We watch forest and scrub for new fires, and we build and repair our own field equipment. Our crews need a battery-powered ring-wing drone. It takes off and lands vertically on a track or clearing, flies between lookout points on its wing, then hovers while a thermal camera looks straight down.

It rides in a truck ready to fly and works in dust, ash and drizzle. Landing places are rough and sloping. Blades and powered units suffer most, so crews must be able to change them in the field with hand tools.

The camera core is the one we already use: a 21 mm cube of 28 g, with a lens 16 mm across and 11 mm long on its lower face, and two M2 threads 14 mm apart in its upper face. Later cores may be heavier. The trucks carry chargers for 22.2 V lithium packs.

| Need | Target or limit |
|---|---|
| Yearly volume | 40 aircraft |
| Take-off mass, with the 28 g core | 2.0 kg |
| Camera load, at most | 0.14 kg |
| Supply | 22.2 V |
| Hover power, with the 28 g core | 300 W |
| Hover time, with the 28 g core | 0.22 h (13 min) |
| Size ready to fly, width × length × height | 950 × 850 × 400 mm |
| Any turning blade above level ground | at least 35 mm |
| Touchdown speed | 1.5 m/s |
| Stands without tipping | on a 10° slope, any heading |
| Air temperature | −10 to 45 °C |
| Parts heated by the sun | up to 65 °C |
| Camera view | straight down, clear of blades |

**Design reasoning**

**Thirteen minutes from 300 W**

Hover sets the size of everything. A 22.2 V, 4 Ah pack holds 89 Wh. If I use three quarters of it, 300 W lasts 0.22 h, so there is no power to spare.

Inside the ring I can put four small rotors side by side or two large ones on one axis. Four equal circles fill only 69% of the circle round them, whatever the ring's size. Ideal power rises as one over the root of disc area, so they need 21% more. I take two 508 mm rotors, 60 mm apart, turning opposite ways.

My mass estimate is 2.31 kg, or 22.7 N. The tail carries 3.7 N of that and the rotors 19.0 N. Ideal power is 19.0^1.5 / √(2 × 1.225 × 0.203) = 117 W. With an assumed efficiency of 0.57, the shafts take 205 W, which is 0.33 N m each at 2,950 rpm. A 220 rpm/V winding gives 0.043 N m per ampere, so hover takes 7.6 A in each motor. At 16 A it gives 0.7 N m, about twice the hover thrust. Tail motors, losses and avionics bring the total to about 303 W.

Two concentric shafts would put both motors in the fuselage, with one shaft running through the other in bearings of its own. Instead I fix one hollow mast, 12 mm outside and 9 mm inside, in 7075. The upper rotor runs round it on two 6801 bearings, with its stator on the mast's socket. The lower motor, a stock 4010 outrunner, hangs from the mast's foot, and its three 2.2 mm leads go up the bore. Since the mast passes through the upper rotor's middle, that rotor has two separate blades on 5 mm shoulder screws, and these also let them fold.

**A tail that lifts, steers and pushes**

The lift rotors need pitch and roll control, and cruise needs forward thrust. A swashplate with a fixed pusher does both, but the pusher is dead weight in hover. Two tilting tail pods, each with a 152 mm propeller, work in both.

To use them both ways in hover, they must already carry load. The battery therefore lies over the mast, which leaves the centre of gravity about 50 mm behind it by estimate. Each tail propeller then carries about 1.85 N at 2.5 A, and has about 4.4 N at its 6 A limit. Balancing on the mast would mean moving the 0.58 kg pack 2.31 × 50 / 0.58 ≈ 200 mm forward, and the tail propellers would then have to stop and reverse to push down.

A level tilt rod would lay each pod's vane flat in cruise, which helps pitch but not yaw. I slant the rod: it falls 26° outboard and sweeps 29° aft. After a 90° turn the thrust points 0.98 forward and 0.19 up, and the vane stands 26° off level, as half of an inverted V tail. Travel is −20° to 110°.

The rod climbs about 72 mm from pod to ring, so the ring's rear half arches up by 66 mm to meet it. A ring level at its nose height would hang the pods some 60 mm lower, and a tilting propeller would reach the ground.

The rod crosses the motor's axis, so thrust puts no torque on the servo. The pod's weight, 0.1 kg taken at 40 mm, asks 0.04 N m of a servo rated at 0.13 and stalling at 0.4. Air load on the vane is still to be measured. Landing loads the rod more than thrust does: at 1.5 m/s, up to 130 × 1.5 / 1.9 × √1.25 = 115 N on each of three feet (from the skins below) stops the drone at 149 m/s², and the pod's 15 N acts about 25 mm inboard of the motor. The 4 mm hardened stainless rod then sees about 290 MPa at its circlip groove (15 × 0.9 × 117 / 5.4). Even trebled by the groove's sharp corners, that is below the 1,080 MPa or so at which steel at 35 HRC breaks.

The nylon vane grows about 0.007 mm per kelvin more than the rod over the 70 mm between its bushes. I set 0.4 mm of end play at 20 °C. At 65 °C 0.08 mm remains; at −10 °C it is 0.6 mm, within the 0.8 mm that the servo's spline can slide.

At 112° the vane would pass the ring by only about 2 mm, and a wrong command could jam a pod in flight. So an M2 screw in the servo's coupler meets a web in the vane at −20° and at 110°. A sintering error of 0.2 mm moves these stops by about 2°, and the controller's limits lie 2° inside them. A stalled servo presses the screw's head with 0.4 / 0.0056 ≈ 71 N. That bends the screw to about 230 MPa, and A2-70 steel stands 450. The nylon web takes the same force on 1.4 mm of the head; how far it dents when hot has to be worked out. The coupler has two holes for this screw, one for each side, so that both pods share their parts.

**Shells for forty aircraft**

Laminated carbon would save about 0.32 kg by my estimate. But the ring alone needs ribs, a spar web, cable openings, rod lugs and sockets, and every shell would need moulds for only 40 aircraft a year. I sinter the shells in PA12 and paint them. Skins are mostly 0.8 mm, and every hollow needs a way out for powder. Ring and fuselage are divided to fit the printer. Aluminium tubes, 6 mm across, join ring, fins and legs; pegs locate the fuselage shells, and epoxy holds all but the hatch.

Landing load runs from the rear feet through legs and fairings into the ring's rim. The ring's top skin would buckle first, so over the last 60° it thickens from 0.8 to 2 mm at the tail. With 1.6 mm there, and thickened over the last 40° only, I estimate buckling at 130 N a foot, or 1.9 m/s at room temperature. At 65 °C nylon keeps about half its stiffness, which leaves 1.9 × √0.5 = 1.3 m/s. Over the last 50° the skin I chose is at least 1.25 times as thick as that. It bears at least 1.25² = 1.56 times the load and makes the ring at most 1.25 times as stiff, so it stands 1.3 × 1.56 / √1.25 = 1.8 m/s when hot. Nearer the fairing it gains less. But the foot's load comes in about 65° from the tail, so its lever there is at most sin 15° / sin 25° = 0.6 of that at 40° from the tail, where the thinner skin is also 0.8 mm. The thicker skin costs 15 g.

Most metal parts are turned from bar or laser-cut from sheet. Floor and avionics tray are routed from 2 mm phenolic laminate, and the feet are bent from 4.5 mm aluminium rod.

**Wires, assembly and repair**

The pods' harnesses run inside the ring to a keyed plug beside each lug, and bow between plug and pod to give slack for the tilt. Cooling air passes slots in the tail cone's underside; the hatch has no vents.

The ring is bonded first, with the harnesses in it, then nose leg, fins and fuselage. After that everything is removable. Floor, mast socket, avionics and battery go in through the hatch, which two screws hold. The rotor head goes up from below and is drawn tight by one nut on top. A blade's screw drops past the lower motor with 1.3 mm to spare, so the mast stays in. A pod comes off with one M2 screw and one plug.

The camera hangs under the ring's tail, behind the rotors. Its view is clear straight down and to about 40° forward.

**Against the brief**

- Volume, 40 a year: met; no piece needs a mould.
- Mass: missed, at an estimated 2.31 kg. This is the price of nylon shells. Carbon shells, with glass over the antennas, would reach about 1.99 kg, which only the scales can settle: will you pay for their moulds, or accept 2.31 kg, what the stiffening asked for below adds, and the hover power and time it costs?
- Camera load, 0.14 kg: to be tested. The thrust is there, as each tail propeller gives about 2.4 of its 4.4 N, but the hood fits only the 21 mm core, and hover falls to about 12 minutes. A larger core needs a larger hood.
- Supply, 22.2 V: met, with a six-cell pack.
- Hover power: just missed, at about 303 W by calculation; the ring's thicker skin takes the last 3 W. Thinner air at 45 °C makes it 303 × √(318 / 288) = 318 W, which carbon shells would cut to about 254 W.
- Hover time: 0.22 h by calculation at 15 °C, with no margin; to be tested. At 45 °C nylon shells miss it, at 0.75 × 89 / 318 = 0.21 h. In nylon, the stiffer airframe asked for below will miss both power and time: 0.1 kg more takes about 323 W and leaves 0.21 h.
- Size: met, at about 834 × 753 × 341 mm of 950 × 850 × 400, with the pods at their longest tilt.
- Blade height: met. The lower rotor clears the ground by about 72 mm, a tail propeller by 41 mm at its worst tilt; 35 mm is asked.
- Touchdown: met for the ring by calculation, as its top skin stands about 1.8 m/s at 65 °C; to be drop-tested hot. Feet and nose leg must first be calculated for side loads.
- Slope: about 18° by calculation with the heaviest camera, toward the tail; to be confirmed by weighing.
- Temperature: the tilt bearings have play at both ends by calculation. The hot airframe's stiffness is to be tested, and so is the pack at −10 °C, where it gives less; it may have to be kept warm until take-off.
- Dust, ash and drizzle: to be tested. The motors are open, and the rotor bearings have only their own seals.
- Field repair: met for blades and pods. The lift motors take longer: the rotor head must come down first, and the upper motor is changed together with the socket and hub that it is bonded to.
- Camera view: clear of blades, but about 4° off straight down. The rotors lean 5° forward, so the drone hovers nose up by 19.0 × sin 5° / 22.7 = 0.073, or 4°. The hood must turn the lens that much aft.
- Flight on the wing: not shown. Lift, drag and the tail propellers' thrust at speed have to be calculated, then flown.

One more weak spot remains. I estimate airframe vibration modes at 44 to 61 Hz, and hover is 49 Hz, so the rotors must be well balanced. A chipped blade could still shake the drone down onto someone, so all modes must be lifted above hover. Hot nylon lets the lowest sink to 44 × √0.5 = 31 Hz, so nylon shells need carbon strips bonded on. Their size and places have to be worked out, and a shake test, cold and hot, has to show that they are enough.

The model that follows has no strips, turned or larger hood, or carbon shells yet. Before release it needs the turned hood, and either the strips or, if you choose them, carbon shells.

design.py (build123d, millimetres) builds the pieces and their assembly, and ends with product, the parts list, where each made piece names the folder of its shop programs. Its other words: bodies: what moves as one, the first standing still; joins: how the copies of a body hold; joints: a tree, each at 0 in the pose drawn; holds_by: the pair that keeps a setting, or hand, or load; stops: copies that meet at the end of a range; cables: drawn only; order: each copy with the way it comes from, and how far; show: about six seconds of the product at work; yearly: how many are made in a year; spec: the ratings, loads, sizes and flows of such a product; drives: what moves each axis; tools: tool points with their payload; balances: it walks, flies, swims or balances. Part 1 of 3:

FILE: design.py
"""Ring-wing VTOL drone: two coaxial lift rotors in a saddle-shaped ring, and two tilting tail pods with pusher propellers."""

import math
from functools import cache

from build123d import *


WALL = 0.8  # of all shells
RIB = 1.0  # ribs and frames
BOND, SADDLE_PLAY = 0.2, 1.5  # glue line on the ring, and the play at its edges under the hull, for the scatter in its length
SEAT_GAP = 0.2  # glue line round tubes and tenons in printed sockets
FAR = 500  # beyond every piece
VENT_D = 6  # lets the powder out of hollows
CLEAR = {2: 2.4, 3: 3.4}  # clearance holes
INSERT_D, INSERT_L, BOSS_D = 4, 4, 8  # M3 heat-set inserts, at their holes' size, and their bosses
PEG_D, PEG_L, PEG_PLAY = 2.5, 3, 0.6  # pegs that locate shell on shell
JOINER_D, JOINER_WALL, JOINER_L = 6, 0.5, 40  # tubes bonded across the joints of ring and fins

# Ring wing. Three values are those at the nose, abeam and at the tail; angles run from the nose round the right side.
RING_R = 350
RING_CHORD = (102, 60, 87)
RING_HEIGHT = (156, 165, 231)
RING_DEPTH = (19, 18, 20)
RING_SLOPE = (6.5, -3.5, -13)  # outer edge up
RING_EDGE = 0.02  # of the chord, solid at both edges
RING_ROOT_AT, RING_ROOT_WALL = 120, 2  # a landing squeezes the top skin, which thickens from that angle to the tail
RING_END = 0.2  # degrees taken by the end ribs: the ring is in four quarters to fit the printer
RING_TURN = 4  # each quarter is drawn turned by so much, as it lies in the printer
RING_RIBS = (14, 26, 60, 116, 146)
SPAR_R, JOINER_R = 320, (305, 335)
SPAR_WINDOWS, SPAR_WINDOW = 12, (9, 30)  # places in a quarter, of which those at its ends and at ribs stay closed
DUCT_R, DUCT_IN, DUCT_D = 288, 177, 12  # the pods' leads run inside the ring, from the tail to a socket beside each lug
DUCT_SPIGOT_D, DUCT_SPIGOT = 14, (4.5, 13)  # they enter through two hollow spigots, which locate the hull; heights over the chord
NOSE_PEG_D, NOSE_PEG_L = 4, 4  # centres the nose, in a slot
RIM_KEY_AT, RIM_KEY = 106, (4, 4, 8)  # angle; depth, width and height of the key that locates a fairing on the rim
POD_SOCKET = (11, 5.5, 7)  # eight ways at 2 mm
POD_SOCKET_AT, POD_SOCKET_SLANT, POD_SOCKET_SUNK = (154, 292), 50, 4.5  # angle and radius; it leans toward the pod
DRAIN_AT, DRAIN_D = (154, 278), 3  # the spare lead leaves by the left one

# Fuselage, in its own frame: z along the mast from the upper rotor's plane, y aft.
MAST_AT = (0, 2, 149)
MAST_LEAN = 5  # it stands nose down
HULL_ROWS = [  # y, half width, belly, back
    (-347, 6, 39, 45), (-343, 13, 36, 54), (-333, 21, 33, 66), (-312, 32, 30, 85), (-278, 45, 27, 111),
    (-228, 58, 25, 143), (-160, 71, 25, 173), (-80, 77, 27, 191), (0, 77, 29, 192), (80, 71, 31, 180),
    (160, 59, 36, 158), (228, 46, 45, 132), (280, 34, 51, 106), (318, 22, 49, 83), (340, 12, 42, 62), (347, 5, 38, 45)]
NOSE_BLEND = [  # the fillet between nose and ring: y, x and z of the crease, its angle, the radius
    (-343, 12.5, 47, 130, 3), (-338, 17.5, 47.5, 104, 4), (-330, 22.5, 47, 84, 4), (-315, 28, 45.5, 68, 4), (-300, 30.5, 43, 57, 4), (-285, 31, 40, 48, 3.5), (-272, 29, 36.5, 41, 2.5), (-262, 25.5, 33, 34, 1)]
SEAM_Z = 68  # where the belly meets fore shell and hatch
BELLY_Y = (-240, 120)
SEAM_STEP, SEAM_GROOVE = (-288, 50), (0.8, 0.5)  # y, z: the seam runs on along the nose, and steps down to the ring; a groove there, as a longer belly would not fit the printer
HATCH_Y, HATCH_GAP = (-52, 205), 0.5  # it is parted at the hatch's ends to fit the printer
FLANGE = 7  # width of the flanges at the seams
PEG_Y = {"fore shell": (-200, -75), "hatch": (0, 170)}
TAIL_PEGS = ((-44, 62), (44, 62))  # x, z
TAB_W, TAB_L, TAB_T, TAB_DOWN = 14, 15, 7, 10  # tabs for the two hatch screws
HATCH_SCREW_L = 10
LOUVRE_Y, LOUVRE_SIZE = (135, 145, 155, 165), (36, 4)  # cooling air passes the underside, out of the rain
MOTOR_WELL_D = 54  # a tube from belly to floor, braced by four webs: it carries the mast, and lets the cooling air round the upper motor
SWITCH_Y, SWITCH_PAD_D, SWITCH_PAD_T, SWITCH_BODY = 268, 16, 2, (13, 8, 10)  # behind the rotors' tips

# Floor and avionics tray, and all that they carry
DECK_T = 2
FLOOR, FLOOR_SCREWS = (104, 96), (42, 42)
FLOOR_WINDOW, FLOOR_WINDOW_Y = (44, 14), 36
TRAY_PLAN = [(46, 70), (39, 142), (29, 217)]  # right edge
TRAY_SCREWS = [(41, 76), (24, 193)]
TRAY_WINDOW, PILOT_WINDOW = (58, 56), (22, 42)
BATTERY, BATTERY_Y = (48, 145, 44), -8  # over the mast: the tail propellers then carry a sixth of the weight, and can steer both ways
CRADLE_Z, CRADLE_T, CRADLE_PLAY = 100, 1.5, (1.5, 0.75)  # the pack's underside; play at its sides, where the straps pass, and at its ends
CRADLE_RAIL, CRADLE_STOP, CRADLE_STOP_T = 10, 20, 2  # heights of sides and end stops
CRADLE_WINDOWS, CRADLE_WINDOW_W = ((-75, -41), (-17, 17), (41, 59)), 36  # from y to y
CRADLE_FOOT, CRADLE_GUSSET, CRADLE_ARCH = 12, 22, (14, 94.5)  # a leg's length below and above; half width and height of the arch between two
STRAP_Y, STRAP_W, STRAP_T = (-25, 25), 12, 1
ESC, ESC_X = (22, 50, 9), 36
TIE_W, TIE_T = 2.5, 1
STATOR_HOLE_D, STATOR_LEAD_X = 41, 16  # the upper stator lifts out through the floor
BOARD, BOARD_Y, BOARD_HOLES = (76, 60, 1.6), 112, (68, 52)
BOARD_CORNER, BOARD_HOLE_D, PACK_VOLTS = 3, 3.2, 22.2
BOARD_NOSE = 10  # it reaches so much further forward, for the main fuses
POST_L, DAMPER_THREAD = 10, 4  # standoffs and dampers
XT60, XT60_AT, XT60_PITCH = (16, 8, 12), (0, -33), 7.2  # AMASS XT60 and XT30; places are from the middle of the board's screws
XT30, XT30_PITCH = (10, 5, 9), 5
XT60_PIN, XT30_PIN = 4.5, 1.8
XT30_AT, XT30_TURN = [(-29, -34.5), (29, -34.5), (-22, 24), (22, 24)], (0, 180, 0, 0)  # lower rotor, upper rotor, left pod, right pod
HEADER_AT = {"avionics": (0, 25), "commands": (0, 17), "left pod": (-31, 13), "right pod": (31, 13), "switch": (-31, -12)}
HEADER_H = 4.2  # upright JST GH
PILOT, PILOT_Y, PILOT_HOLES = (38, 38, 1.6), 168, 30.5  # flight controller, the standard 30.5 mm pattern
GNSS, GNSS_Y = (22, 22, 8), 205
RADIO, VIDEO, RADIO_X = (7, 32, 18), (14, 28, 5), 28
RECEIVER, RECEIVER_AT = (11, 19, 4), (-20, 207)

# The camera hangs under the ring's tail, and looks down behind the rotors
CAMERA, CAMERA_LENS, CAMERA_SCREWS = (21, 21, 21), (16, 11), 14
HOOD_AT, HOOD_T, HOOD_SKIRT, HOOD_SCREWS = (0, 312, 215), 2, 9, 34

# Fins and legs of the right side, as level sections: z, leading edge y, trailing edge y, thickness, and how far the trailing edge stands outboard of the fin's plane.
FIN_FOOT, FIN_CANT = (258, 58), 30  # x, z of a point in that plane
FIN_BLUNT = 0.35  # an aerofoil, thickest at a third of the chord
FIN_ROWS = [(170, 116, 250, 15, 3), (205, 139, 265, 14.5, 4), (235, 161, 278, 14, 4), (265, 184, 290, 13, 4),
            (295, 209, 302, 11.5, 4), (314, 226, 309, 10, 4), (322, 237, 310, 8, 4), (326, 250, 305, 5, 3)]
LEG_ROWS = [(55, 122, 141, 9, 1), (60, 118, 162, 13, -1), (68, 116, 185, 16, -4), (82, 115, 203, 17, -6), (100, 115, 213, 17, -4), (124, 116, 223, 17, -1)]
FAIRING_ROWS = [  # upright sections: lower and upper end (y, z, outboard of the fin's plane), thickness
    ((42, 165.5, 27), (42, 168.5, 27), 3), ((54, 162, 23), (54, 173, 26), 10), ((74, 156, 16), (74, 181, 22), 15), ((96, 146, 8), (99, 192, 17), 18),
    ((110, 129, 2), (124, 207, 10), 19), ((119, 104, 0), (149, 227, 3), 19.5), ((135, 85, 0), (180, 246, 1), 19.5), ((160, 78, -1), (215, 246, 2), 17.5),
    ((185, 80, -2), (248, 235, 3), 12.5), ((201, 90, -2), (268, 220, 4), 6.5), ((210, 97, -2), (276, 211, 4), 2)]
STRAKE_SOLID = 80  # y before which the fairing's nose is solid
ROOT_TOP = ((158, 234), (258, 181))  # y, z of the slanted joint between fairing and fin
FIN_JOINERS, FIN_JOINER_SWEEP, LEG_JOINERS = (192, 222), 0.45, (148, 184)  # y
FAIRING_SEAT = (92, 136)  # angles of the ring between which its rim lies in the fairing
GUSSET = [(326, 112), (336, 228), (279, 192), (298, 150)]  # plan of the web from the fairing to the rim
GUSSET_AT, GUSSET_SLOPE, GUSSET_T = (310, 185, 183), 10, 2.4
FOOT_AT, FOOT_D, FOOT_TENON, FOOT_LEAN, FOOT_COLLAR_D = (258, 131, 55), 4.5, 15, 14, 8.5
LEG_DRAIN_AT, LEG_DRAIN_OUT = (165, 65), -2.5  # y, z, and outboard of the fin's plane: the hollow of fin, fairing and leg breathes and drains here, behind the foot
FOOT_FLAT = (0.4 * FOOT_D, 1.96 * FOOT_D, 4)  # its upper end is pressed flat, which keys the toe's direction
FOOT_BENDS, FOOT_BEND_R, FOOT_SHANK, FOOT_TOE = (16, 42), 9, 38.4, 9  # outward under the leg, inward at the toe
NOSE_LEG_ROWS = [(0, -297, -287, 3.6), (25, -303, -285, 5), (65, -311, -282, 7), (110, -318, -279, 8.6), (153, -324, -277, 10.4)]  # z, leading y, trailing y, thickness
NOSE_LEG_SOLID = 40  # hollow above
NOSE_TENON, NOSE_TENON_AT = (6.5, 14, 18), (0, -293, 149)

# Right tail pod, in its own frame: origin where tilt rod and motor axis cross, x outboard along the vane, z up.
POD_AT = (288, 310, 135)
POD_SWEEP, ROD_DROP = 29, 26  # with these the rod runs aft as much as it falls, and the thrust swings from upward to forward
TILT_RANGE, CRUISE = [-20, 110], 90  # between hard stops: at -20 the propeller passes the leg by 10 mm, at 112 the vane would pass the ring by 2; in cruise the pods still carry the tail
VANE_ROWS = [(-128, 45, 60, 7), (-126, 36, 60.5, 8), (-122, 24, 61, 9.5), (-114, 6, 61, 12), (-101, -11, 61, 15), (-83, -24, 60, 18.5), (-58, -35, 57, 22), (-34, -40, 51, 25),
             (-14, -41, 44, 27), (2, -39, 36, 27), (16, -33, 27, 24), (27, -24, 18, 18), (34, -15, 8, 11), (37, -8, 0, 4)]  # x, lower edge, upper edge, thickness
POD_SEAM, POD_FRAME = -15, 1.5
POD_WINDOW, POD_WINDOW_Z = (13, 38), 2  # in both frames
POD_SCREWS_Z, POD_PEGS = (29, -21), ((-9.5, 2), (9.5, 2))
POD_LEADS_Z, POD_LEAD_D, POD_SLEEVE = (50, 43), 3.9, (4, 3, 8)  # where the signal lead and the power pair enter, each in a soft sleeve
POD_LEAD_BOW = (0, -15, -4)  # between plug and sleeve they bow forward and sag by so much, as slack for the tilt
THROTTLE_LOOP_AT, THROTTLE_LOOP_R = (-4, 17), 5  # x, z: slack in the cap, which comes off with its speed controller
TAIL_MOTOR_Z, TAIL_NOTCH = -28, 16.3
PLATE_T, PLATE_BORE, PLATE_EARS = 1.5, 5, ((13, -5.5), (-12, 7.5))  # the motor is screwed to metal, which spreads its heat
TAIL_PAD_T, TAIL_PAD_BORE = 2, 17  # the plate's seat
TAIL_LEAD_AT, TAIL_LEAD_SLOT = (14.2, 4.6), (4.4, 2)  # beside the way to the lower cap screw
POD_OUTLETS, POD_OUTLET = ((-5, -20.5), (4, -20.5)), (6.5, 7)
POD_SLOT_AT, POD_DRAIN_AT = (-33, 0), (14, 17)
POD_ESC, POD_ESC_AT = (5, 12, 24), (9.5, 0, -3)
# Places on the tilt rod, from the motor's axis toward the ring.
ROD_D, ROD_FIT, ROD_SPAN = 4, 0.02, (61.5, 174)
LUG_D, LUG_SPAN, LUG_SCREW, LUG_POST_T = 9.5, (157, 174), 170.5, 8  # the screw lies at the far end, where the rod bends least
CROSS_HOLE = 2.1  # close on the rod's two M2 screws, against backlash
TUBE_D, TUBE_SPAN = 8.5, (70.7, 141)  # the vane's own bearing tube
BUSH_OD, BUSH_PRESS, BUSH_L, BUSH_FLANGE, BUSH_T = 5.5, 0.05, 6, 9.5, 0.75
CLIP_GROOVE, CLIP_AT, CLIP_T = (3.8, 0.5), 142.3, 0.4  # DIN 471, 4 mm
SHIM = (8, 4.06, 0.3)  # DIN 988, picked for 0.4 of end play, as a hot vane grows more than its rod; the pod's thrust goes from its bushes into shim and coupler
SERVO_AT = 44  # underside of its ears
SERVO, SERVO_AXIS, SERVO_DOWN = (22.8, 12.2, 22.7), 6.1, 15.9  # micro servo: case, output from the case's end, case below the ears
SERVO_EARS, SERVO_EAR_T, SERVO_HOLES = 32.3, 2.5, (-8.6, 19.2)
BULKHEAD_HOLE = 31  # below the rod, for the leads
SERVO_COLLAR, SPLINE_TOP = (11.6, 10.8), 13.8
SPLINE_D, SPLINE_ROOT_D, SPLINE_TEETH, SPLINE_PLAY = 4.8, 4.25, 21, 0.02  # the usual 21T of micro servos, as snug as a servo's horn
COUPLER_D, COUPLER_SPAN, COUPLER_SCREW = 9, (55.6, 69.9), 65.5
STOP_AT, STOP_HEAD_D, STOP_PLAY = 60.05, 3.8, 0.03  # an M2 screw in the coupler, between spline and rod, meets a web in the vane at both ends of the tilt
STOP_WEB, STOP_WEB_T = (-8, 3), 4  # the web reaches from above the rod to below it
SPLINE_FLOAT = 0.8  # the spline slides in the coupler by a cold pod's end play, and carries torque only
COUPLER_BORE, COUPLER_SOCKET = ROD_D + 0.05, 4.2  # for the rod, and for the spline before it is broached
TAPPING_PILOT, TAPPING_BOSS, TAPPING_DEPTH = 1.75, 5.5, 9  # for 2.2 mm screws

# Rotors and propellers
ROTOR_R, ROTOR_GAP, ROTOR_PITCH = 254, 60, 172
UPPER_AZIMUTH, LOWER_AZIMUTH = -36, 63
TWIST_R, BLADE_TWIST_R = 46, 54  # the twist is full from here, in the lower propeller and in an upper blade
BLADE_ROWS = [(35, 6.5, 6.5, 5, 0), (44, 8, 14, 4.8, 0), (BLADE_TWIST_R, 10, 26, 4.2, 0), (68, 11, 32, 3.6, 0), (95, 12, 32, 3.2, 0), (140, 12, 27, 2.7, 0),
              (190, 10, 21, 2.2, 1.5), (230, 9, 15, 1.8, 4), (247, 7, 12, 1.5, 5), (ROTOR_R, 2, 8, 1.1, 5.5)]  # radius, chord before and behind the axis, thickness, rise
LOWER_ROWS = [(5, 7, 7, 4.6, 0), (18, 8, 9, 4.8, 0.5), (30, 12, 19, 4.8, 1.5), (TWIST_R, 14, 30, 4.2, 2), (64, 15, 34, 3.6, 2), (95, 15, 33, 3.2, 2), (140, 14, 27, 2.7, 2.5),
              (190, 11, 21, 2.2, 4), (230, 9, 15, 1.8, 6.5), (247, 7, 12, 1.5, 7.5), (ROTOR_R, 2, 8, 1.1, 8)]
BLADE_BOLT_R, BLADE_EYE, BLADE_ROOT_T = 29, 14, 6  # the upper rotor is two folding blades, since the mast passes its middle; their bolts drop past the lower motor
PIVOT_D, PIVOT_L, PIVOT_THREAD, PIVOT_HEAD = 5, 16, (4, 8), (9, 4)  # shoulder screws: the lock nut seats on the shoulder, so only a wave washer squeezes the root
BLADE_HOLE, CLAMP_PIVOT_HOLE, BLADE_FOLD = 5.05, 5.1, [-110.5, 132]  # folded, a blade meets the clamp plate or the yoke
SLIP_WASHER, WAVE_WASHER, WAVE_GAP, NUT_WASHER = (12, 5.2, 0.5), (10, 5.3, 0.5), 0.6, (9, 4.3, 0.8)  # PTFE, DIN 137, ISO 7089; a long shoulder adds up to 0.25 to the gap
YOKE_Z, YOKE_W, YOKE_ARM_W, YOKE_FILLET, CLAMP_T, CLAMP_HOLE = 3, 26, 13, 12, 2, 19.4
PROP_R, PROP_PITCH, PROP_HUB, PROP_PLANE = 76, 76, (12, 8), 5
PROP_ROWS = [(4, 3, 3, 3, 0), (12, 4, 6, 2.2, 0), (26, 6, 9, 1.6, 0), (45, 5.5, 8, 1.3, 0), (64, 3.5, 6, 1.1, 0), (PROP_R, 0, 3.5, 0.8, 0)]
SPARE_PLUG, SPARE_PLUG_AT = (10, 5, 2.6), ((-105, 258, 213), (0, 17, 0))  # hangs under the ring, on the left only
PROP_AZIMUTH = {1: 335, -1: 205}  # of one blade, from +x

# Outrunners as sold: bell, height to the propeller's seat, base plate, stator, stack, bearing tube, shaft, stud, screw circle, screw.
LIFT_MOTOR = dict(bell=46.4, height=25, plate=4, stator=40, stack=10, tube=12, shaft=4, stud=4, circle=25, screw=3, seat=18, seat_t=5, seat_screws=12)  # 4010
TAIL_MOTOR = dict(bell=23, height=21, plate=3, stator=18, stack=6, tube=7, shaft=5, stud=15, circle=12, screw=2, seat=10, seat_t=4, seat_screws=0)  # 1806

# The rotor head, by heights on the mast
MAST_D, MAST_BORE, MAST_TOP = 12, 9, 86
MAST_PITCH, MAST_THREAD_L, MAST_CHAMFER = 1, 8.5, 0.7
MAST_FIT = 0.02  # off the mast, in bearings and socket
MAST_FOOT, MAST_FOOT_D, MAST_FOOT_T = -19, 33, 4
MAST_CONE_D, MAST_CONE_TOP, MAST_NECK_D = 18.6, -11, 14.5
MAST_FLARE_D, MAST_FLARE_TOP = 19.4, -12
LEAD_GROOVE, LEAD_GROOVE_AT = (7.5, 2.6), 45  # under the foot, between two screws: the lower motor's leads come in here from its rim
BEARING_OD, BEARING_W, BEARING_Z = 21, 5, (4, 16)  # 6801
BEARING_SEAT_D = BEARING_OD - 0.005  # K7: the outer rings turn, and lie between a shoulder and a circlip
INNER_RING_OD, OUTER_RING_ID, RING_LAND_D = 14.9, 15.4, 19
HUB_NECK_D, BELL_Z, BELL_FLOOR_T = 25, 22, 2
HUB_GROOVE, HUB_CLIP, HUB_CLIP_GAP = (22, 1.1), (18.2, 1), 4.5  # groove as DIN 472, 21 mm; bore and thickness of a plain snap ring, since lugs would meet the socket's nose
BELL_VENT_R, BELL_VENT_D = 16.8, 6
MAGNET_Z, MAGNET_SEAT_D, MAGNET_SEAT_L, BELL_BORE = (26, 41), 44, 2.5, 41
STATOR_Z, STATOR_BORE, COIL_END = 30, 16, 3
SOCKET_D, SOCKET_NOSE_D, SOCKET_TOP, SOCKET_FLANGE_T = 20, 14.5, 79, 4
SOCKET_STEM_D, SOCKET_ROOT = 18, 58  # it is thinner below this height
SOCKET_SCREWS, SOCKET_ARM_W, SOCKET_PIN_Z = 40, 8, 75
MAST_SLOT_L = 4.6  # the cross screw only keys the mast, which the nut draws up
LOWER_HUB_D, SPIGOT_D, SPIGOT_L, PILOT_DEPTH = 19, 3.97, 3, 6  # the lower propeller has the usual two M3 at 12 mm and a 4 mm pilot
BREAK = 0.4  # lead-in chamfers

BODY = Location(MAST_AT, (MAST_LEAN, 0, 0))
ROD = Rot(0, ROD_DROP - 90, 0) * Rot(0, 0, 180)  # in a pod: z along the rod, x down in the vane's plane
DECK_Z = SEAM_Z - DECK_T
BOARD_Z, SOCKET_FLANGE_TOP = SEAM_Z + POST_L, SEAM_Z + SOCKET_FLANGE_T
LOWER_SEAT = MAST_FOOT - LIFT_MOTOR["height"]
LOWER_FACE = BLADE_ROOT_T / 2 - ROTOR_GAP
BLADE_Z = YOKE_Z - SLIP_WASHER[2] - BLADE_ROOT_T / 2
CLAMP_Z = BLADE_Z - BLADE_ROOT_T / 2 - SLIP_WASHER[2]
PIVOT_Z = CLAMP_Z - CLAMP_T - WAVE_GAP
YOKE_T = PIVOT_Z + PIVOT_L - YOKE_Z
TAIL_PAD_Z = TAIL_MOTOR_Z + PLATE_T
SPLINE_FLOOR = SERVO_AT + SPLINE_TOP + SPLINE_FLOAT
SPACER_L = BEARING_Z[1] - BEARING_Z[0] - BEARING_W
INNER_SPACER, OUTER_SPACER = (MAST_NECK_D, MAST_D + 0.1), (BEARING_OD - 0.1, RING_LAND_D)
SOCKET_NOSE, SOCKET_SHOULDER = BEARING_Z[1] + BEARING_W, STATOR_Z + LIFT_MOTOR["stack"]
BELL_FLOOR, BELL_RIM = BELL_Z + BELL_FLOOR_T, MAGNET_Z[0] + MAGNET_SEAT_L
SOCKET_SEAT_D, MAGNET_SPIGOT_D = STATOR_BORE - 0.04, MAGNET_SEAT_D - 0.04  # both are bonded
UP, DOWN = (Align.CENTER, Align.CENTER, Align.MIN), (Align.CENTER, Align.CENTER, Align.MAX)


# ---- outlines and skins

def sin(a):
    return math.sin(math.radians(a))


def cos(a):
    return math.cos(math.radians(a))


def tan(a):
    return math.tan(math.radians(a))


def pairs(points):
    """The points of the right side, each with its mirror image."""
    return [(side * x, y) for x, y in points for side in (1, -1)]


def corners(width, length, y=0):
    return pairs([(width / 2, y - length / 2), (width / 2, y + length / 2)])


def oval(centre, along, across, blunt=0.0, floor=0.0):
    """A smooth closed outline with the half axes along and across. blunt makes an aerofoil of it, with its nose toward along; floor draws the lower half straight down.
    Its quarters meet at slightly unlike speeds, so that a loft joins quarter to quarter."""
    point = lambda a: centre + along * cos(a) + across * sin(a) * (1 + blunt * cos(a))
    way = lambda a: (point(a + 0.01) - point(a - 0.01)) * (22.5 / 0.02)
    edges = [Edge.make_spline([point(a + 22.5 * k) for k in range(5)], [way(a), way(a + 90) * 1.001], parameters=list(range(5)), scale=False) for a in (0, 90, 180, 270)]
    if floor:
        drop = Vector(0, 0, -floor)
        edges[2:] = Wire.make_polygon([point(180), point(180) + drop, point(0) + drop, point(0)], close=False).edges()
    return Wire(edges)


def dense(rows, count=20):
    """Rows at even steps, on curves that pass through the given ones and never overshoot them."""
    steps = [math.dist(a, b) for a, b in zip(rows, rows[1:])]
    rates = [[(v - u) / h for u, v in zip(a, b)] for a, b, h in zip(rows, rows[1:], steps)]
    slopes = [rates[0], *([2 * p * q / (p + q) if p * q > 0 else 0 for p, q in zip(a, b)] for a, b in zip(rates, rates[1:])), rates[-1]]
    blend = lambda t, h, a, b, p, q: (1 + 2 * t) * (1 - t) ** 2 * a + t * (1 - t) ** 2 * h * p + t * t * (3 - 2 * t) * b + t * t * (t - 1) * h * q
    out = []
    for i in range(count):
        run, k = i * sum(steps) / (count - 1), 0
        while k < len(steps) - 1 and run > steps[k]:
            run, k = run - steps[k], k + 1
        out.append(tuple(blend(run / steps[k], steps[k], *ends) for ends in zip(rows[k], rows[k + 1], slopes[k], slopes[k + 1])))
    return out


def rate(rows, k, column):
    """Slope of a column at row k."""
    a, b = rows[max(k - 1, 0)], rows[min(k + 1, len(rows) - 1)]
    return (b[column] - a[column]) / (b[0] - a[0])


def around(values, angle):
    """The value at an angle, on a cosine curve through those at nose, beam and tail."""
    nose, beam, tail = values
    return (nose + 2 * beam + tail) / 4 + (nose - tail) / 2 * cos(angle) + (nose - 2 * beam + tail) / 4 * cos(2 * angle)


def ring_point(angle, radius, up=0.0):
    """A point on the ring's chord line, or above it."""
    from_middle = radius - RING_R + around(RING_CHORD, angle) / 2
    return Vector(radius * sin(angle), -radius * cos(angle), around(RING_HEIGHT, angle) + from_middle * tan(around(RING_SLOPE, angle)) + up)


def ring_plane(angle, radius):
    """Across the ring at that point: z runs round it, y up."""
    way = ring_point(angle + 1, SPAR_R) - ring_point(angle - 1, SPAR_R)
    way = Vector(cos(angle), sin(angle), way.Z / math.hypot(way.X, way.Y))
    return Plane(ring_point(angle, radius), x_dir=(-sin(angle), cos(angle), 0), z_dir=way)


def ring_stations(start, end):
    steps = max(round((end - start) / 10), 4)
    return [start + (end - start) * k / steps for k in range(steps + 1)]


def ring_section(angle, edge, above, below, floor=0.0):
    """The ring's outline at an angle, grown at its edges, above and below."""
    centre, lift = ring_point(angle, RING_R - around(RING_CHORD, angle) / 2), Vector(0, 0, (above - below) / 2)
    return oval(centre + lift, ring_point(angle, RING_R + edge) - centre, Vector(0, 0, (around(RING_DEPTH, angle) + above + below) / 2), floor=floor)


@cache
def ring_skin(start, end, grow=0.0, play=0.0, floor=0.0):
    """The ring between two angles, grown by grow, and at its edges by play more."""
    return Solid.make_loft([ring_section(angle, grow + play, grow, grow, floor) for angle in ring_stations(start, end)])


def ring_room(start, end):
    """The room inside the ring's skin."""
    more = lambda angle: (RING_ROOT_WALL - WALL) * max(angle - RING_ROOT_AT, 0) / (180 - RING_ROOT_AT)
    return Solid.make_loft([ring_section(angle, -RING_EDGE * around(RING_CHORD, angle) - more(angle) / 2, -WALL - more(angle), -WALL) for angle in ring_stations(start, end)])


def ring_face(angle, radius, side):
    """A point on the ring's upper (1) or lower (-1) face."""
    across = 1 + 2 * (radius - RING_R) / around(RING_CHORD, angle)
    return ring_point(angle, radius, side * around(RING_DEPTH, angle) / 2 * math.sqrt(1 - across ** 2))


@cache
def hull_skin(wall=0.0):
    """The fuselage, or the room inside a wall."""
    sections = []
    for k, (y, half, belly, back) in enumerate(HULL_ROWS):
        side, low, high = (wall * math.hypot(1, 1.5 * rate(HULL_ROWS, k, column)) for column in (1, 2, 3))
        if not wall or half - side > 7:
            sections.append(oval(Vector(0, y, (belly + low + back - high) / 2), Vector(0, 0, (belly + low - back + high) / 2), Vector(half - side, 0, 0)))
    return Solid.make_loft(sections)


def hull_at(y):
    """Half width, belly and back at a station."""
    rows = dense(HULL_ROWS, 120)
    a, b = next((a, b) for a, b in zip(rows, rows[1:]) if b[0] >= y)
    return [u + (v - u) * (y - a[0]) / (b[0] - a[0]) for u, v in zip(a[1:], b[1:])]


def seam_pegs(shell):
    """Places of a shell's pegs, in the middle of the seam's flange."""
    def beam(y):
        half, belly, back = hull_at(y)
        return half * math.sqrt(1 - ((belly + back - 2 * SEAM_Z) / (back - belly)) ** 2)
    return [(x, y, SEAM_Z) for x, y in pairs([(round(beam(y) - FLANGE * 0.7), y) for y in PEG_Y[shell]])]


def fin_x(z):
    return FIN_FOOT[0] + (z - FIN_FOOT[1]) * tan(FIN_CANT)


def fin_skin(rows, wall=0.0):
    """A fin or leg through level sections, or the room inside a wall."""
    sections = []
    for z, lead, trail, thick, toe in rows:
        front, rear = Vector(fin_x(z), lead + 4.5 * wall, z), Vector(fin_x(z) + toe, trail - 4.5 * wall, z)
        half = thick / 2.1 - 1.2 * wall / cos(FIN_CANT)
        sections.append(oval((front + rear) / 2, (front - rear) / 2, Vector(half, 0, 0), blunt=FIN_BLUNT * thick / 2.1 / half))
    return Solid.make_loft(sections)


def fairing_skin(wall=0.0):
    """The fairing where a fin crosses the ring's rim, before its joints are cut, or the room inside a wall."""
    sections = []
    for *ends, thick in FAIRING_ROWS[1:-1] if wall else FAIRING_ROWS:
        low, high = (Vector(fin_x(z) + out, y, z) for y, z, out in ends)
        along, side = (high - low) / 2, wall * (1.5 if thick < 15 else 1)  # more where the fairing runs out
        sections.append(oval(low + along, along - along.normalized() * 4 * wall, Vector(along.Z, 0, -along.X).normalized() * (thick / 2 - side)))
    return Solid.make_loft(sections)


@cache
def vane_skin(wall=0.0):
    """A tail pod, or the room inside a wall."""
    sections = []
    for k, (x, low, high, thick) in enumerate(VANE_ROWS):
        low, high = low + 2 * wall * math.hypot(1, rate(VANE_ROWS, k, 1)), high - 2 * wall * math.hypot(1, rate(VANE_ROWS, k, 2))
        half = thick / 2 - wall * math.hypot(1, rate(VANE_ROWS, k, 3) / 2)
        if not wall or 1 < k < len(VANE_ROWS) - 1:
            sections.append(oval(Vector(x, 0, (low + high) / 2), Vector(0, 0, (low - high) / 2), Vector(0, half, 0)))
    return Solid.make_loft(sections)


def blade_skin(rows, pitch, hand, root):
    """A twisted blade along +x that lifts toward +z when it turns counter-clockwise (hand 1) or clockwise (-1). Its twist is full from the radius root."""
    twisted = [(*row, math.degrees(math.atan(pitch / (2 * math.pi * row[0]))) * min((row[0] - rows[0][0]) / (root - rows[0][0]), 1)) for row in rows]
    sections = []
    for r, before, behind, thick, rise, twist in dense(twisted):
        way = Vector(0, hand * cos(twist), sin(twist))
        sections.append(oval(Vector(r, 0, rise) + way * (before - behind) / 2, way * (before + behind) / 2, Vector(0, -hand * sin(twist), cos(twist)) * thick / 2, blunt=0.3))
    return Solid.make_loft(sections)


def pod_place(side):
    """Frame of the right (1) or left (-1) pod."""
    return Location((side * POD_AT[0], *POD_AT[1:]), (0, 0, 90 - side * (90 - POD_SWEEP)))


def on_rod(place):
    """Across the tilt rod, in a pod's frame."""
    return Plane(ROD * Pos(0, 0, place))


def flipped(plane, side):
    """A plane of the right side, or its mirror image."""
    image = lambda v: (side * v.X, v.Y, v.Z)
    return Plane(image(plane.origin), z_dir=image(plane.z_dir))


def left(piece):
    with BuildPart() as image:
        add(piece)
        mirror(about=Plane.YZ, mode=Mode.REPLACE)
    return image.part


# ---- ring wing

def ring_joiners(angle):
    return [ring_plane(angle, radius) for radius in JOINER_R]


def joiner_bosses(planes):
    """Sleeves round joiner tubes, each on a web along its plane's y."""
    with BuildPart() as bosses:
        with Locations(*planes):
            Cylinder(JOINER_D / 2 + SEAT_GAP + WALL, JOINER_L + 2 * (RIB + SEAT_GAP))
            Box(WALL, 5 * JOINER_D, JOINER_L)
    return bosses.part


def ring_quarter(start, inside):
    """A hollow quarter of the right side, with its spar web, ribs and joiner sleeves."""
    end, ribs = start + 90, [angle for angle in RING_RIBS if start < angle < start + 90]
    joiners = ring_joiners(start) + ring_joiners(end)
    windows = [start + (k + 0.5) * 90 / SPAR_WINDOWS for k in range(1, SPAR_WINDOWS - 1)]
    with BuildPart() as spar:
        add(sleeve(2 * SPAR_R + WALL, 2 * SPAR_R - WALL, FAR))
        with Locations(*[ring_plane(angle, SPAR_R) for angle in windows if all(abs(angle - rib) > 3 for rib in ribs)]):
            Box(VENT_D, *SPAR_WINDOW, mode=Mode.SUBTRACT)
    with BuildPart() as room:
        add(ring_room(start + RING_END, end - RING_END))
        add(spar.part, mode=Mode.SUBTRACT)
        with Locations(*[ring_plane(angle, SPAR_R) for angle in ribs]):
            Box(2 * max(RING_CHORD), 2 * max(RING_DEPTH), RIB, mode=Mode.SUBTRACT)
        add(joiner_bosses(joiners), mode=Mode.SUBTRACT)
        add(inside, mode=Mode.SUBTRACT)
    with BuildPart() as quarter:
        add(ring_skin(start, end))
        add(room.part, mode=Mode.SUBTRACT)
        with Locations(*joiners):
            Cylinder(JOINER_D / 2 + SEAT_GAP, JOINER_L + 2 * SEAT_GAP, mode=Mode.SUBTRACT)
        with Locations(*[ring_plane(angle, radius) for angle in ribs for radius in JOINER_R], *[ring_plane(angle, SPAR_R) for angle in (start, end)]):
            Cylinder(VENT_D * 0.8, 2 * VENT_D, mode=Mode.SUBTRACT)
    return quarter.part


def nose_peg():
    """On the ring's top, over the nose leg; z runs along the mast."""
    return Location(ring_face(0, -NOSE_TENON_AT[1], 1), (MAST_LEAN, 0, 0))


@cache
def make_ring_front_right():
    with BuildPart() as block:
        with Locations(NOSE_TENON_AT):
            Box(*(size + 4 * RIB for size in NOSE_TENON[:2]), FAR)
    with BuildPart() as quarter:
        add(ring_quarter(0, block.part))
        with Locations(NOSE_TENON_AT):
            Box(*(size + 2 * SEAT_GAP for size in NOSE_TENON), mode=Mode.SUBTRACT)
        with BuildSketch(nose_peg()):
            SlotCenterToCenter(2 * SADDLE_PLAY, NOSE_PEG_D + 2 * SEAT_GAP, rotation=90)
        extrude(amount=NOSE_PEG_L + 2 * SEAT_GAP, both=True, mode=Mode.SUBTRACT)
        add(quarter.part, rotation=(0, 0, -RING_TURN), mode=Mode.REPLACE)
    return quarter.part


def lug_screw(side):
    """Seat of the screw that pins a tilt rod in its lug; z points forward, out of the lug."""
    return pod_place(side) * ROD * Pos(0, side * (LUG_D / 2 - 0.75), LUG_SCREW) * Rot(-side * 90, 0, 0)


def pod_socket(side):
    """Face of a pod's socket, sunk into the ring's underside: z points out, x across the ring."""
    angle, radius = side * POD_SOCKET_AT[0], POD_SOCKET_AT[1]
    onward = (ring_face(angle - side, radius, -1) - ring_face(angle + side, radius, -1)).normalized()
    outward = (ring_face(angle, radius + 1, -1) - ring_face(angle, radius - 1, -1)).normalized()
    down = side * outward.cross(onward).normalized()
    way = down * cos(POD_SOCKET_SLANT) + onward * sin(POD_SOCKET_SLANT)
    return Plane(ring_face(angle, radius, -1), x_dir=side * onward.cross(down), z_dir=way).offset(-POD_SOCKET_SUNK).location


def duct_mouth(side):
    """On the ring's chord, under a spigot of the tail cone; z runs along the mast."""
    return Location(ring_point(side * DUCT_IN, DUCT_R), (MAST_LEAN, 0, 0))


def rim_key():
    """On the ring's right edge; x points the way that the fairing comes from."""
    return Location(ring_point(RIM_KEY_AT, RING_R), (0, 0, sum(FAIRING_SEAT) / 2 - 90))


def hood_screws():
    return [Pos(HOOD_AT) * Pos(x, 0) for x, _ in pairs([(HOOD_SCREWS / 2, 0)])]


@cache
def make_ring_rear_right():
    lug = Plane(pod_place(1) * ROD * Pos(0, 0, sum(LUG_SPAN) / 2))
    length, pocket = LUG_SPAN[1] - LUG_SPAN[0], [size + 2 * SEAT_GAP for size in POD_SOCKET[:2]]
    with BuildSketch(Plane(lug.origin)) as post:
        SlotOverall(length - 1, LUG_POST_T, rotation=POD_SWEEP)
    with BuildPart() as inside:
        extrude(post.sketch, amount=FAR)  # the lug's post goes on to the upper skin
        with Locations(pod_socket(1) * Pos(0, 0, -POD_SOCKET[2] - RIB)):
            Box(pocket[0] + 2 * RIB, pocket[1] + 2 * RIB, 4 * POD_SOCKET[2], align=UP)
        with Locations(duct_mouth(1) * Pos(0, 0, DUCT_SPIGOT[0])):
            Cylinder(DUCT_SPIGOT_D / 2 + SEAT_GAP + RING_ROOT_WALL, DUCT_D, align=UP)
        with Locations(rim_key()):
            Box(2 * RIM_KEY[0] + 4 * RIB, RIM_KEY[1] + 3 * RIB, FAR)
        with Locations(hood_screws()[0]):
            Cylinder(TAPPING_BOSS / 2, TAPPING_DEPTH + RIB, align=UP)
    with BuildPart() as hanger:
        with Locations(lug):
            Cylinder(LUG_D / 2, length)
        chamfer(hanger.edges().filter_by(GeomType.CIRCLE), 1)
        extrude(post.sketch, amount=1.4 * LUG_D)
    with BuildPart() as quarter:
        add(ring_quarter(90, inside.part))
        add(hanger.part)
        with Locations(lug):
            Cylinder(ROD_D / 2, length + ROD_D, mode=Mode.SUBTRACT)
        with Locations(lug_screw(1)):
            Cylinder(CLEAR[2], LUG_D, align=UP, mode=Mode.SUBTRACT)
            Cylinder(CROSS_HOLE / 2, LUG_D, align=DOWN, mode=Mode.SUBTRACT)
        with Locations(duct_mouth(1)):
            Cylinder(DUCT_SPIGOT_D / 2 + SEAT_GAP, 2 * DUCT_D, align=UP, mode=Mode.SUBTRACT)
            Cylinder(VENT_D / 2, 2 * DUCT_D, align=DOWN, mode=Mode.SUBTRACT)  # for the camera's lead
        with Locations(pod_socket(1) * Pos(0, 0, -POD_SOCKET[2])):
            Box(*pocket, 4 * POD_SOCKET[2], align=UP, mode=Mode.SUBTRACT)
            Box(XT30[0] + 2 * SEAT_GAP, pocket[1], 3 * RIB, mode=Mode.SUBTRACT)  # the harness is drawn in here, with its plugs on
        with Locations(ring_point(*DRAIN_AT)):
            Cylinder(DRAIN_D / 2, DUCT_D, align=DOWN, mode=Mode.SUBTRACT)
        with Locations(rim_key()):
            Box(2 * (RIM_KEY[0] + SEAT_GAP), RIM_KEY[1] + 2 * SEAT_GAP, 2 * RIM_KEY[2], mode=Mode.SUBTRACT)
        with Locations(hood_screws()[0]):
            Cylinder(TAPPING_BOSS / 2, TAPPING_DEPTH - RIB, align=UP)
            Cylinder(TAPPING_PILOT / 2, TAPPING_DEPTH, align=UP, mode=Mode.SUBTRACT)
        add(quarter.part, rotation=(0, 0, -RING_TURN), mode=Mode.REPLACE)
    return quarter.part


def make_ring_front_left():
    return left(make_ring_front_right())


def make_ring_rear_left():
    return left(make_ring_rear_right())


def camera_screws():
    return pairs([(CAMERA_SCREWS / 2, 0)])


def make_camera_hood():
    inside = [size + 2 * SEAT_GAP for size in CAMERA[:2]]
    with BuildPart() as hood:
        with BuildSketch():
            SlotCenterToCenter(HOOD_SCREWS, TAPPING_BOSS + 2 * RIB)
        extrude(amount=-HOOD_T)
        with BuildSketch():
            RectangleRounded(inside[0] + 2 * RIB, inside[1] + 2 * RIB, RIB)
        extrude(amount=-HOOD_T - HOOD_SKIRT)
        with Locations((0, 0, -HOOD_T)):
            Box(*inside, HOOD_SKIRT, align=DOWN, mode=Mode.SUBTRACT)
        with Locations(*camera_screws(), *pairs([(HOOD_SCREWS / 2, 0)])):
            Hole(CLEAR[2] / 2)
    return hood.part


def make_joiner_tube():
    with BuildPart() as tube:
        with BuildSketch():
            Circle(JOINER_D / 2)
            Circle(JOINER_D / 2 - JOINER_WALL, mode=Mode.SUBTRACT)
        extrude(amount=JOINER_L / 2, both=True)
    return tube.part


# ---- fins and legs

def fin_joint():
    """Between fairing and fin; z points into the fin."""
    (y0, z0), (y1, z1) = ROOT_TOP
    return Plane((0, y0, z0), x_dir=(1, 0, 0), z_dir=(0, z0 - z1, y1 - y0))


def fin_plane(y, z, sweep=0.0, out=0.0):
    """Across the fin at a point in its plane: z along its span, y through its thickness."""
    span, through = Vector(tan(FIN_CANT), sweep, 1), Vector(cos(FIN_CANT), 0, -sin(FIN_CANT))
    return Plane((fin_x(z) + out, y, z), x_dir=through.cross(span), z_dir=span)


def on_fin_joint(y):
    (y0, z0), (y1, z1) = ROOT_TOP
    return fin_plane(y, z0 + (z1 - z0) * (y - y0) / (y1 - y0), FIN_JOINER_SWEEP, out=2)


def fin_joiners():
    return [on_fin_joint(y) for y in FIN_JOINERS]


def leg_joiners():
    return [fin_plane(y, LEG_ROWS[-1][0]) for y in LEG_JOINERS]


def fin_holes(joiners):
    """Seats of a joint's two tubes, and the vent between them."""
    with BuildPart() as holes:
        with Locations(*joiners):
            Cylinder(JOINER_D / 2 + SEAT_GAP, JOINER_L + 2 * SEAT_GAP)
        with Locations(Plane((joiners[0].origin + joiners[1].origin) / 2, z_dir=joiners[0].z_dir)):
            Cylinder(VENT_D / 2, 2 * VENT_D)
    return holes.part


@cache
def make_fin_right():
    with BuildPart() as room:
        add(fin_skin(FIN_ROWS, WALL))
        split(bisect_by=Plane.XY.offset(FIN_ROWS[-2][0] - RIB), keep=Keep.BOTTOM)
        split(bisect_by=fin_joint().offset(RIB))
        add(joiner_bosses(fin_joiners()), mode=Mode.SUBTRACT)
    with BuildPart() as fin:
        add(fin_skin(FIN_ROWS))
        split(bisect_by=fin_joint())
        add(room.part, mode=Mode.SUBTRACT)
        add(fin_holes(fin_joiners()), mode=Mode.SUBTRACT)
    return fin.part


@cache
def make_fairing_right():
    foot = Plane.XY.offset(LEG_ROWS[-1][0])
    web = Plane(GUSSET_AT, x_dir=(1, 0, 0), z_dir=(0, -sin(GUSSET_SLOPE), cos(GUSSET_SLOPE)))
    with BuildPart() as room:
        add(fairing_skin(WALL + 0.12))
        split(bisect_by=Plane.XZ.offset(-STRAKE_SOLID), keep=Keep.BOTTOM)
        split(bisect_by=fin_joint().offset(-RIB), keep=Keep.BOTTOM)
        split(bisect_by=foot.offset(RIB))
        add(ring_skin(*FAIRING_SEAT, BOND + 1.5 * RIB), mode=Mode.SUBTRACT)
        add(joiner_bosses(fin_joiners() + leg_joiners()), mode=Mode.SUBTRACT)
    with BuildPart() as fairing:
        add(fairing_skin())
        split(bisect_by=foot)
        with BuildSketch(web):
            Polygon(*[(x - GUSSET_AT[0], y - GUSSET_AT[1]) for x, y in GUSSET], align=None)
        extrude(amount=GUSSET_T / 2, both=True)
        split(bisect_by=fin_joint(), keep=Keep.BOTTOM)
        add(ring_skin(*FAIRING_SEAT, BOND), mode=Mode.SUBTRACT)
        add(room.part, mode=Mode.SUBTRACT)
        add([fin_holes(fin_joiners()), fin_holes(leg_joiners())], mode=Mode.SUBTRACT)
        with Locations(rim_key() * Pos(RIB, 0, 0)):
            Box(RIM_KEY[0] + RIB, *RIM_KEY[1:], align=(Align.MAX, Align.CENTER, Align.CENTER))
    return fairing.part


@cache
def make_leg_right():
    with BuildPart() as room:
        add(fin_skin(LEG_ROWS, WALL))
        split(bisect_by=Plane.XY.offset(FOOT_AT[2] + FOOT_TENON + RIB))
        split(bisect_by=Plane.XY.offset(LEG_ROWS[-1][0] - RIB), keep=Keep.BOTTOM)
        add(joiner_bosses(leg_joiners()), mode=Mode.SUBTRACT)
    with BuildPart() as leg:
        add(fin_skin(LEG_ROWS))
        add(room.part, mode=Mode.SUBTRACT)
        add(fin_holes(leg_joiners()), mode=Mode.SUBTRACT)
        with Locations(fin_plane(*LEG_DRAIN_AT, out=LEG_DRAIN_OUT)):
            Cylinder(DRAIN_D / 2, 2 * FOOT_TENON, mode=Mode.SUBTRACT)
        with Locations(Location(FOOT_AT, (0, FOOT_LEAN, 0))):
            Cylinder(FOOT_COLLAR_D / 2, FOOT_TENON - 2, align=UP)
        with BuildSketch(Location(FOOT_AT, (0, FOOT_LEAN, 0))):
            Circle(FOOT_D / 2 + SEAT_GAP)
            Rectangle(FOOT_FLAT[0] + 2 * SEAT_GAP, FOOT_FLAT[1] + 2 * SEAT_GAP)
            make_hull()
        extrude(amount=FOOT_TENON, both=True, mode=Mode.SUBTRACT)
    return leg.part


def make_fin_left():
    return left(make_fin_right())


def make_fairing_left():
    return left(make_fairing_right())


def make_leg_left():
    return left(make_leg_right())


def make_foot():
    out, up = sin(FOOT_LEAN), cos(FOOT_LEAN)
    top, taper = Plane((out * FOOT_TENON, 0, up * FOOT_TENON), x_dir=(up, 0, -out), z_dir=(out, 0, up)), FOOT_FLAT[2] + 1.2 * FOOT_D
    with BuildLine() as path:
        run = Line((out * FOOT_TENON, up * FOOT_TENON), (0, 0))
        for angle, length in ((FOOT_BENDS[0], FOOT_SHANK), (-FOOT_BENDS[1], FOOT_TOE)):
            bend = JernArc(run @ 1, run % 1, FOOT_BEND_R, angle)
            run = Line(bend @ 1, bend @ 1 + (bend % 1) * length)
    with BuildPart() as foot:
        with BuildSketch(top):
            Circle(FOOT_D / 2)
        sweep(path=path.wire().moved(Plane.XZ.location))
        split(bisect_by=top.offset(-taper), keep=Keep.BOTTOM)
        with BuildSketch(top.offset(-taper)):
            Circle(FOOT_D / 2)
        with BuildSketch(top.offset(-FOOT_FLAT[2])):
            Rectangle(*FOOT_FLAT[:2])
        loft()
        with BuildSketch(top):
            Rectangle(*FOOT_FLAT[:2])
        extrude(amount=-FOOT_FLAT[2])
    return foot.part


def nose_leg_skin(wall=0.0):
    return Solid.make_loft([oval(Vector(0, (lead + trail) / 2, z), Vector(0, (lead - trail) / 2 + 2.5 * wall, 0), Vector(thick / 2.05 - wall, 0, 0), blunt=0.2) for z, lead, trail, thick in NOSE_LEG_ROWS])


def make_nose_leg():
    with BuildPart() as room:
        add(nose_leg_skin(1.5 * WALL))
        split(bisect_by=Plane.XY.offset(NOSE_LEG_SOLID))
        with Locations(NOSE_TENON_AT):
            Box(FAR, NOSE_TENON[1] + 2 * RIB, NOSE_TENON[2] + 2 * RIB, mode=Mode.SUBTRACT)
    with BuildPart() as leg:
        add(nose_leg_skin())
        add(room.part, mode=Mode.SUBTRACT)
        add(ring_skin(-17, 23, BOND), mode=Mode.SUBTRACT)
        with Locations(NOSE_TENON_AT):
            Box(*NOSE_TENON)
    return leg.part


# ---- fuselage

def saddle(angle, grow=BOND):
    """The ring at the nose (0) or tail (180), and all below it, in the fuselage's frame."""
    return ring_skin(angle - 17, angle + 23, grow, SADDLE_PLAY, floor=40).moved(BODY.inverse())

def hull_shell(outline, inside=()):
    """The part of the fuselage within an outline of (y, z), with a flange at each seam and the solids inside that stand on its wall."""
    with BuildSketch(Plane.YZ) as zone:
        Polygon(*outline, align=None)
    with BuildSketch(Plane.YZ) as within:
        Polygon(*outline, align=None)
        offset(amount=-WALL, kind=Kind.INTERSECTION)
    with BuildPart() as room:
        add(hull_skin(WALL))
        extrude(within.sketch, amount=FAR, both=True, mode=Mode.INTERSECT)
        add(hull_skin(FLANGE))
        for solid in inside:
            add(solid, mode=Mode.SUBTRACT)
    with BuildPart() as shell:
        add(hull_skin())
        extrude(zone.sketch, amount=FAR, both=True, mode=Mode.INTERSECT)
        add(room.part, mode=Mode.SUBTRACT)
    return shell.part


def hatch_screws():
    """Tops of the two tabs, on the screws' axes."""
    return [Vector(0, y + way * (TAB_L - TAB_W / 2), round(min(hull_at(y)[2], hull_at(y + way * TAB_L)[2]) - TAB_DOWN)) for y, way in zip(HATCH_Y, (1, -1))]


def hatch_tab(end):
    """Reaches from a frame under the front (0) or rear (1) end of the hatch."""
    at, y, way = hatch_screws()[end], HATCH_Y[end], (1, -1)[end]
    with BuildPart() as tab:
        with BuildSketch(Plane.XY.offset(at.Z)):
            with Locations((0, at.Y)):
                Circle(TAB_W / 2)
            with Locations((0, (at.Y + y) / 2)):
                Rectangle(TAB_W, abs(at.Y - y))
        extrude(amount=-TAB_T)
        with Locations((0, y - way * RIB * 1.5, at.Z - TAB_T)):
            Box(TAB_W, 3 * RIB, hull_at(y - way * RIB * 3)[2] - at.Z + TAB_T - 3 * WALL, align=UP)
        with Locations(at):
            Cylinder(INSERT_D / 2, 2 * TAB_T, mode=Mode.SUBTRACT)
    return tab.part


def deck_bearers(screws):
    """A bulkhead under each pair of deck screws, with a boss for each insert."""
    with BuildPart() as bearers:
        for x, y in screws:
            with BuildSketch(Plane.XZ.offset(-y)):
                with Locations((0, DECK_Z)):
                    Rectangle(2 * x + 6 * BOSS_D, DECK_Z, align=(Align.CENTER, Align.MAX))
                with Locations((0, (DECK_Z + hull_at(y)[1]) / 2)):
                    Ellipse(x * 0.3, (DECK_Z - hull_at(y)[1]) / 2 - 6, mode=Mode.SUBTRACT)
            extrude(amount=RIB / 2, both=True)
        with Locations(*[(x, y, DECK_Z) for x, y in pairs(screws)]):
            Cylinder(BOSS_D / 2, 2 * INSERT_L, align=DOWN)
    return bearers.part


def socket_screws():
    return corners(SOCKET_SCREWS, SOCKET_SCREWS)


def floor_screws():
    return corners(*(2 * size for size in FLOOR_SCREWS))


def motor_well():
    """The tube round the upper motor, before it is opened, with a web across and a web along under each boss; of the tube, only the bosses reach the floor."""
    with BuildPart() as well:
        Cylinder(MOTOR_WELL_D / 2 + RIB, DECK_Z - 2 * TIE_T, align=UP)
        with GridLocations(0, SOCKET_SCREWS, 1, 2):
            Box(FAR, WALL, DECK_Z, align=UP)
        with GridLocations(SOCKET_SCREWS, 0, 2, 1):
            Box(WALL, 2 * FLOOR_SCREWS[1], DECK_Z, align=UP)
    return well.part


def insert_holes(screws):
    with BuildPart() as holes:
        with Locations(*[(x, y, DECK_Z) for x, y in screws]):
            Cylinder(INSERT_D / 2, INSERT_L + 2, align=DOWN)
    return holes.part


def nose_blend():
    """On the right side; it is sunk a little into hull and ring."""
    sections = []
    for y, x, z, angle, radius in NOSE_BLEND:
        way = lambda turn: Vector(cos(turn), 0, sin(turn))
        crease, reach = Vector(x, y, z) - way(angle / 2) * 0.3 / sin(angle / 2), radius / tan(angle / 2)
        foot, middle, top = crease + way(0) * reach, crease + way(angle / 2) * (radius / sin(angle / 2) - radius), crease + way(angle) * reach
        sections.append(Wire([Edge.make_three_point_arc(foot, middle, top), Edge.make_line(top, crease), Edge.make_line(crease, foot)]))
    return Solid.make_loft(sections)


def nose_seam(margin, depth):
    """The seam on the nose, widened by a margin, to a depth under the skin."""
    (y, foot), wide = SEAM_STEP, SEAM_GROOVE[0] + margin
    with BuildPart() as seam:
        with BuildSketch(Plane.YZ):
            Polygon((BELLY_Y[0], SEAM_Z + margin), (y - margin, SEAM_Z + margin), (y - margin, foot - margin), (y + wide, foot - margin), (y + wide, SEAM_Z - wide), (BELLY_Y[0], SEAM_Z - wide), align=None)
        extrude(amount=FAR, both=True)
        add(hull_skin(depth), mode=Mode.SUBTRACT)
    return seam.part


def make_fore_shell():
    with BuildPart() as shell:
        add(hull_shell([(-FAR, -FAR), (BELLY_Y[0], -FAR), (BELLY_Y[0], SEAM_Z), (HATCH_Y[0], SEAM_Z), (HATCH_Y[0], FAR), (-FAR, FAR)], [saddle(0, BOND + RIB), nose_seam(RIB, 2 * WALL)]))
        add(nose_seam(0, SEAM_GROOVE[1]), mode=Mode.SUBTRACT)
        add([nose_blend(), left(nose_blend())])
        add(saddle(0), mode=Mode.SUBTRACT)
        add(hatch_tab(0))
        with Locations(BODY.inverse() * nose_peg() * Pos(0, 0, -NOSE_PEG_L)):
            Cylinder(NOSE_PEG_D / 2, NOSE_PEG_L + 2 * RIB, align=UP)
        with Locations(*seam_pegs("fore shell")):
            Cylinder(PEG_D / 2, PEG_L, align=DOWN)
    return shell.part


def make_belly():
    screws = floor_screws()[::2] + TRAY_SCREWS[:1]
    with BuildPart() as belly:
        add(hull_shell([(BELLY_Y[0], -FAR), (BELLY_Y[1], -FAR), (BELLY_Y[1], SEAM_Z), (BELLY_Y[0], SEAM_Z)], [deck_bearers(screws), motor_well()]))
        Cylinder(MOTOR_WELL_D / 2, DECK_Z, align=UP, mode=Mode.SUBTRACT)
        with Locations(*[(x, y, DECK_Z) for x, y in socket_screws()]):
            Cylinder(BOSS_D / 2, 2.5 * INSERT_L, align=DOWN)
        add(insert_holes(pairs(screws) + socket_screws()), mode=Mode.SUBTRACT)
        with Locations(*seam_pegs("fore shell"), *seam_pegs("hatch")[:2]):
            Cylinder((PEG_D + PEG_PLAY) / 2, PEG_L + PEG_PLAY, align=DOWN, mode=Mode.SUBTRACT)
        with Locations(*[Location((x, BELLY_Y[1], z), (-90, 0, 0)) for x, z in TAIL_PEGS]):
            Cylinder(PEG_D / 2, PEG_L, align=UP)
    return belly.part


def switch_place():
    """Outer face of the arming switch's pad, in the tail's back."""
    slope = math.degrees(math.atan((hull_at(SWITCH_Y + 5)[2] - hull_at(SWITCH_Y - 5)[2]) / 10))
    return Location((0, SWITCH_Y, hull_at(SWITCH_Y)[2]), (slope, 0, 0)) * Pos(0, 0, -2)


def make_tail_cone():
    with BuildPart() as pad:
        with Locations(switch_place() * Pos(0, 0, -SWITCH_PAD_T)):
            Cylinder(SWITCH_PAD_D / 2, SWITCH_PAD_D, align=UP)
    with BuildPart() as cone:
        add(hull_shell([(BELLY_Y[1], -FAR), (FAR, -FAR), (FAR, FAR), (HATCH_Y[1], FAR), (HATCH_Y[1], SEAM_Z), (BELLY_Y[1], SEAM_Z)],
                       [saddle(180, BOND + 1.5 * RIB), deck_bearers(TRAY_SCREWS[1:]), pad.part]))
        add(saddle(180), mode=Mode.SUBTRACT)
        add(hatch_tab(1))
        add(insert_holes(pairs(TRAY_SCREWS[1:])), mode=Mode.SUBTRACT)
        with Locations(*seam_pegs("hatch")[2:]):
            Cylinder((PEG_D + PEG_PLAY) / 2, PEG_L + PEG_PLAY, align=DOWN, mode=Mode.SUBTRACT)
        with Locations(*[Location((x, BELLY_Y[1], z), (-90, 0, 0)) for x, z in TAIL_PEGS]):
            Cylinder((PEG_D + PEG_PLAY) / 2, PEG_L + PEG_PLAY, align=UP, mode=Mode.SUBTRACT)
        with BuildSketch():
            with Locations(*[(0, y) for y in LOUVRE_Y]):
                SlotOverall(*LOUVRE_SIZE)
        extrude(amount=DECK_Z, mode=Mode.SUBTRACT)
        with Locations(switch_place()):
            Cylinder(SWITCH_PAD_D / 2 - RIB, SWITCH_PAD_D, align=UP, mode=Mode.SUBTRACT)
            Cylinder(3.1, SWITCH_PAD_D, mode=Mode.SUBTRACT)
        with Locations(*[BODY.inverse() * duct_mouth(side) * Pos(0, 0, DUCT_SPIGOT[0]) for side in (1, -1)]):
            Cylinder(DUCT_SPIGOT_D / 2, DUCT_SPIGOT[1] - DUCT_SPIGOT[0], align=UP)
            Cylinder(DUCT_D / 2, DUCT_D, align=UP, mode=Mode.SUBTRACT)
    return cone.part


def make_hatch():
    front, rear = HATCH_Y[0] + HATCH_GAP, HATCH_Y[1] - HATCH_GAP
    with BuildPart() as bosses:
        with Locations(*hatch_screws()):
            Cylinder(BOSS_D / 2 + 0.5, 3 * TAB_DOWN, align=UP)
    with BuildPart() as hatch:
        add(hull_shell([(front, SEAM_Z), (rear, SEAM_Z), (rear, FAR), (front, FAR)], [bosses.part]))
        with Locations(*[at + Vector(0, 0, HATCH_SCREW_L - INSERT_L) for at in hatch_screws()]):
            Cylinder(3.2, 3 * TAB_DOWN, align=UP, mode=Mode.SUBTRACT)
            Cylinder(CLEAR[3] / 2, 3 * TAB_DOWN, mode=Mode.SUBTRACT)
        with Locations(*seam_pegs("hatch")):
            Cylinder(PEG_D / 2, PEG_L, align=DOWN)
    return hatch.part


def floor_holes():
    return floor_screws() + socket_screws()


def floor_outline():
    with BuildSketch() as plan:
        RectangleRounded(*FLOOR, 5)
        Circle(STATOR_HOLE_D / 2, mode=Mode.SUBTRACT)
        with GridLocations(0, 2 * FLOOR_WINDOW_Y, 1, 2):
            RectangleRounded(*FLOOR_WINDOW, 5, mode=Mode.SUBTRACT)
        with Locations(*pairs([(ESC_X + way * (ESC[0] / 2 + 1.5), 0) for way in (1, -1)])):
            SlotOverall(TIE_W + 4, 3, rotation=90, mode=Mode.SUBTRACT)  # for the controllers' ties
    return plan.sketch


def make_floor():
    with BuildPart() as floor:
        extrude(floor_outline(), amount=-DECK_T)
        with Locations(*floor_holes()):
            Hole(CLEAR[3] / 2)
    return floor.part
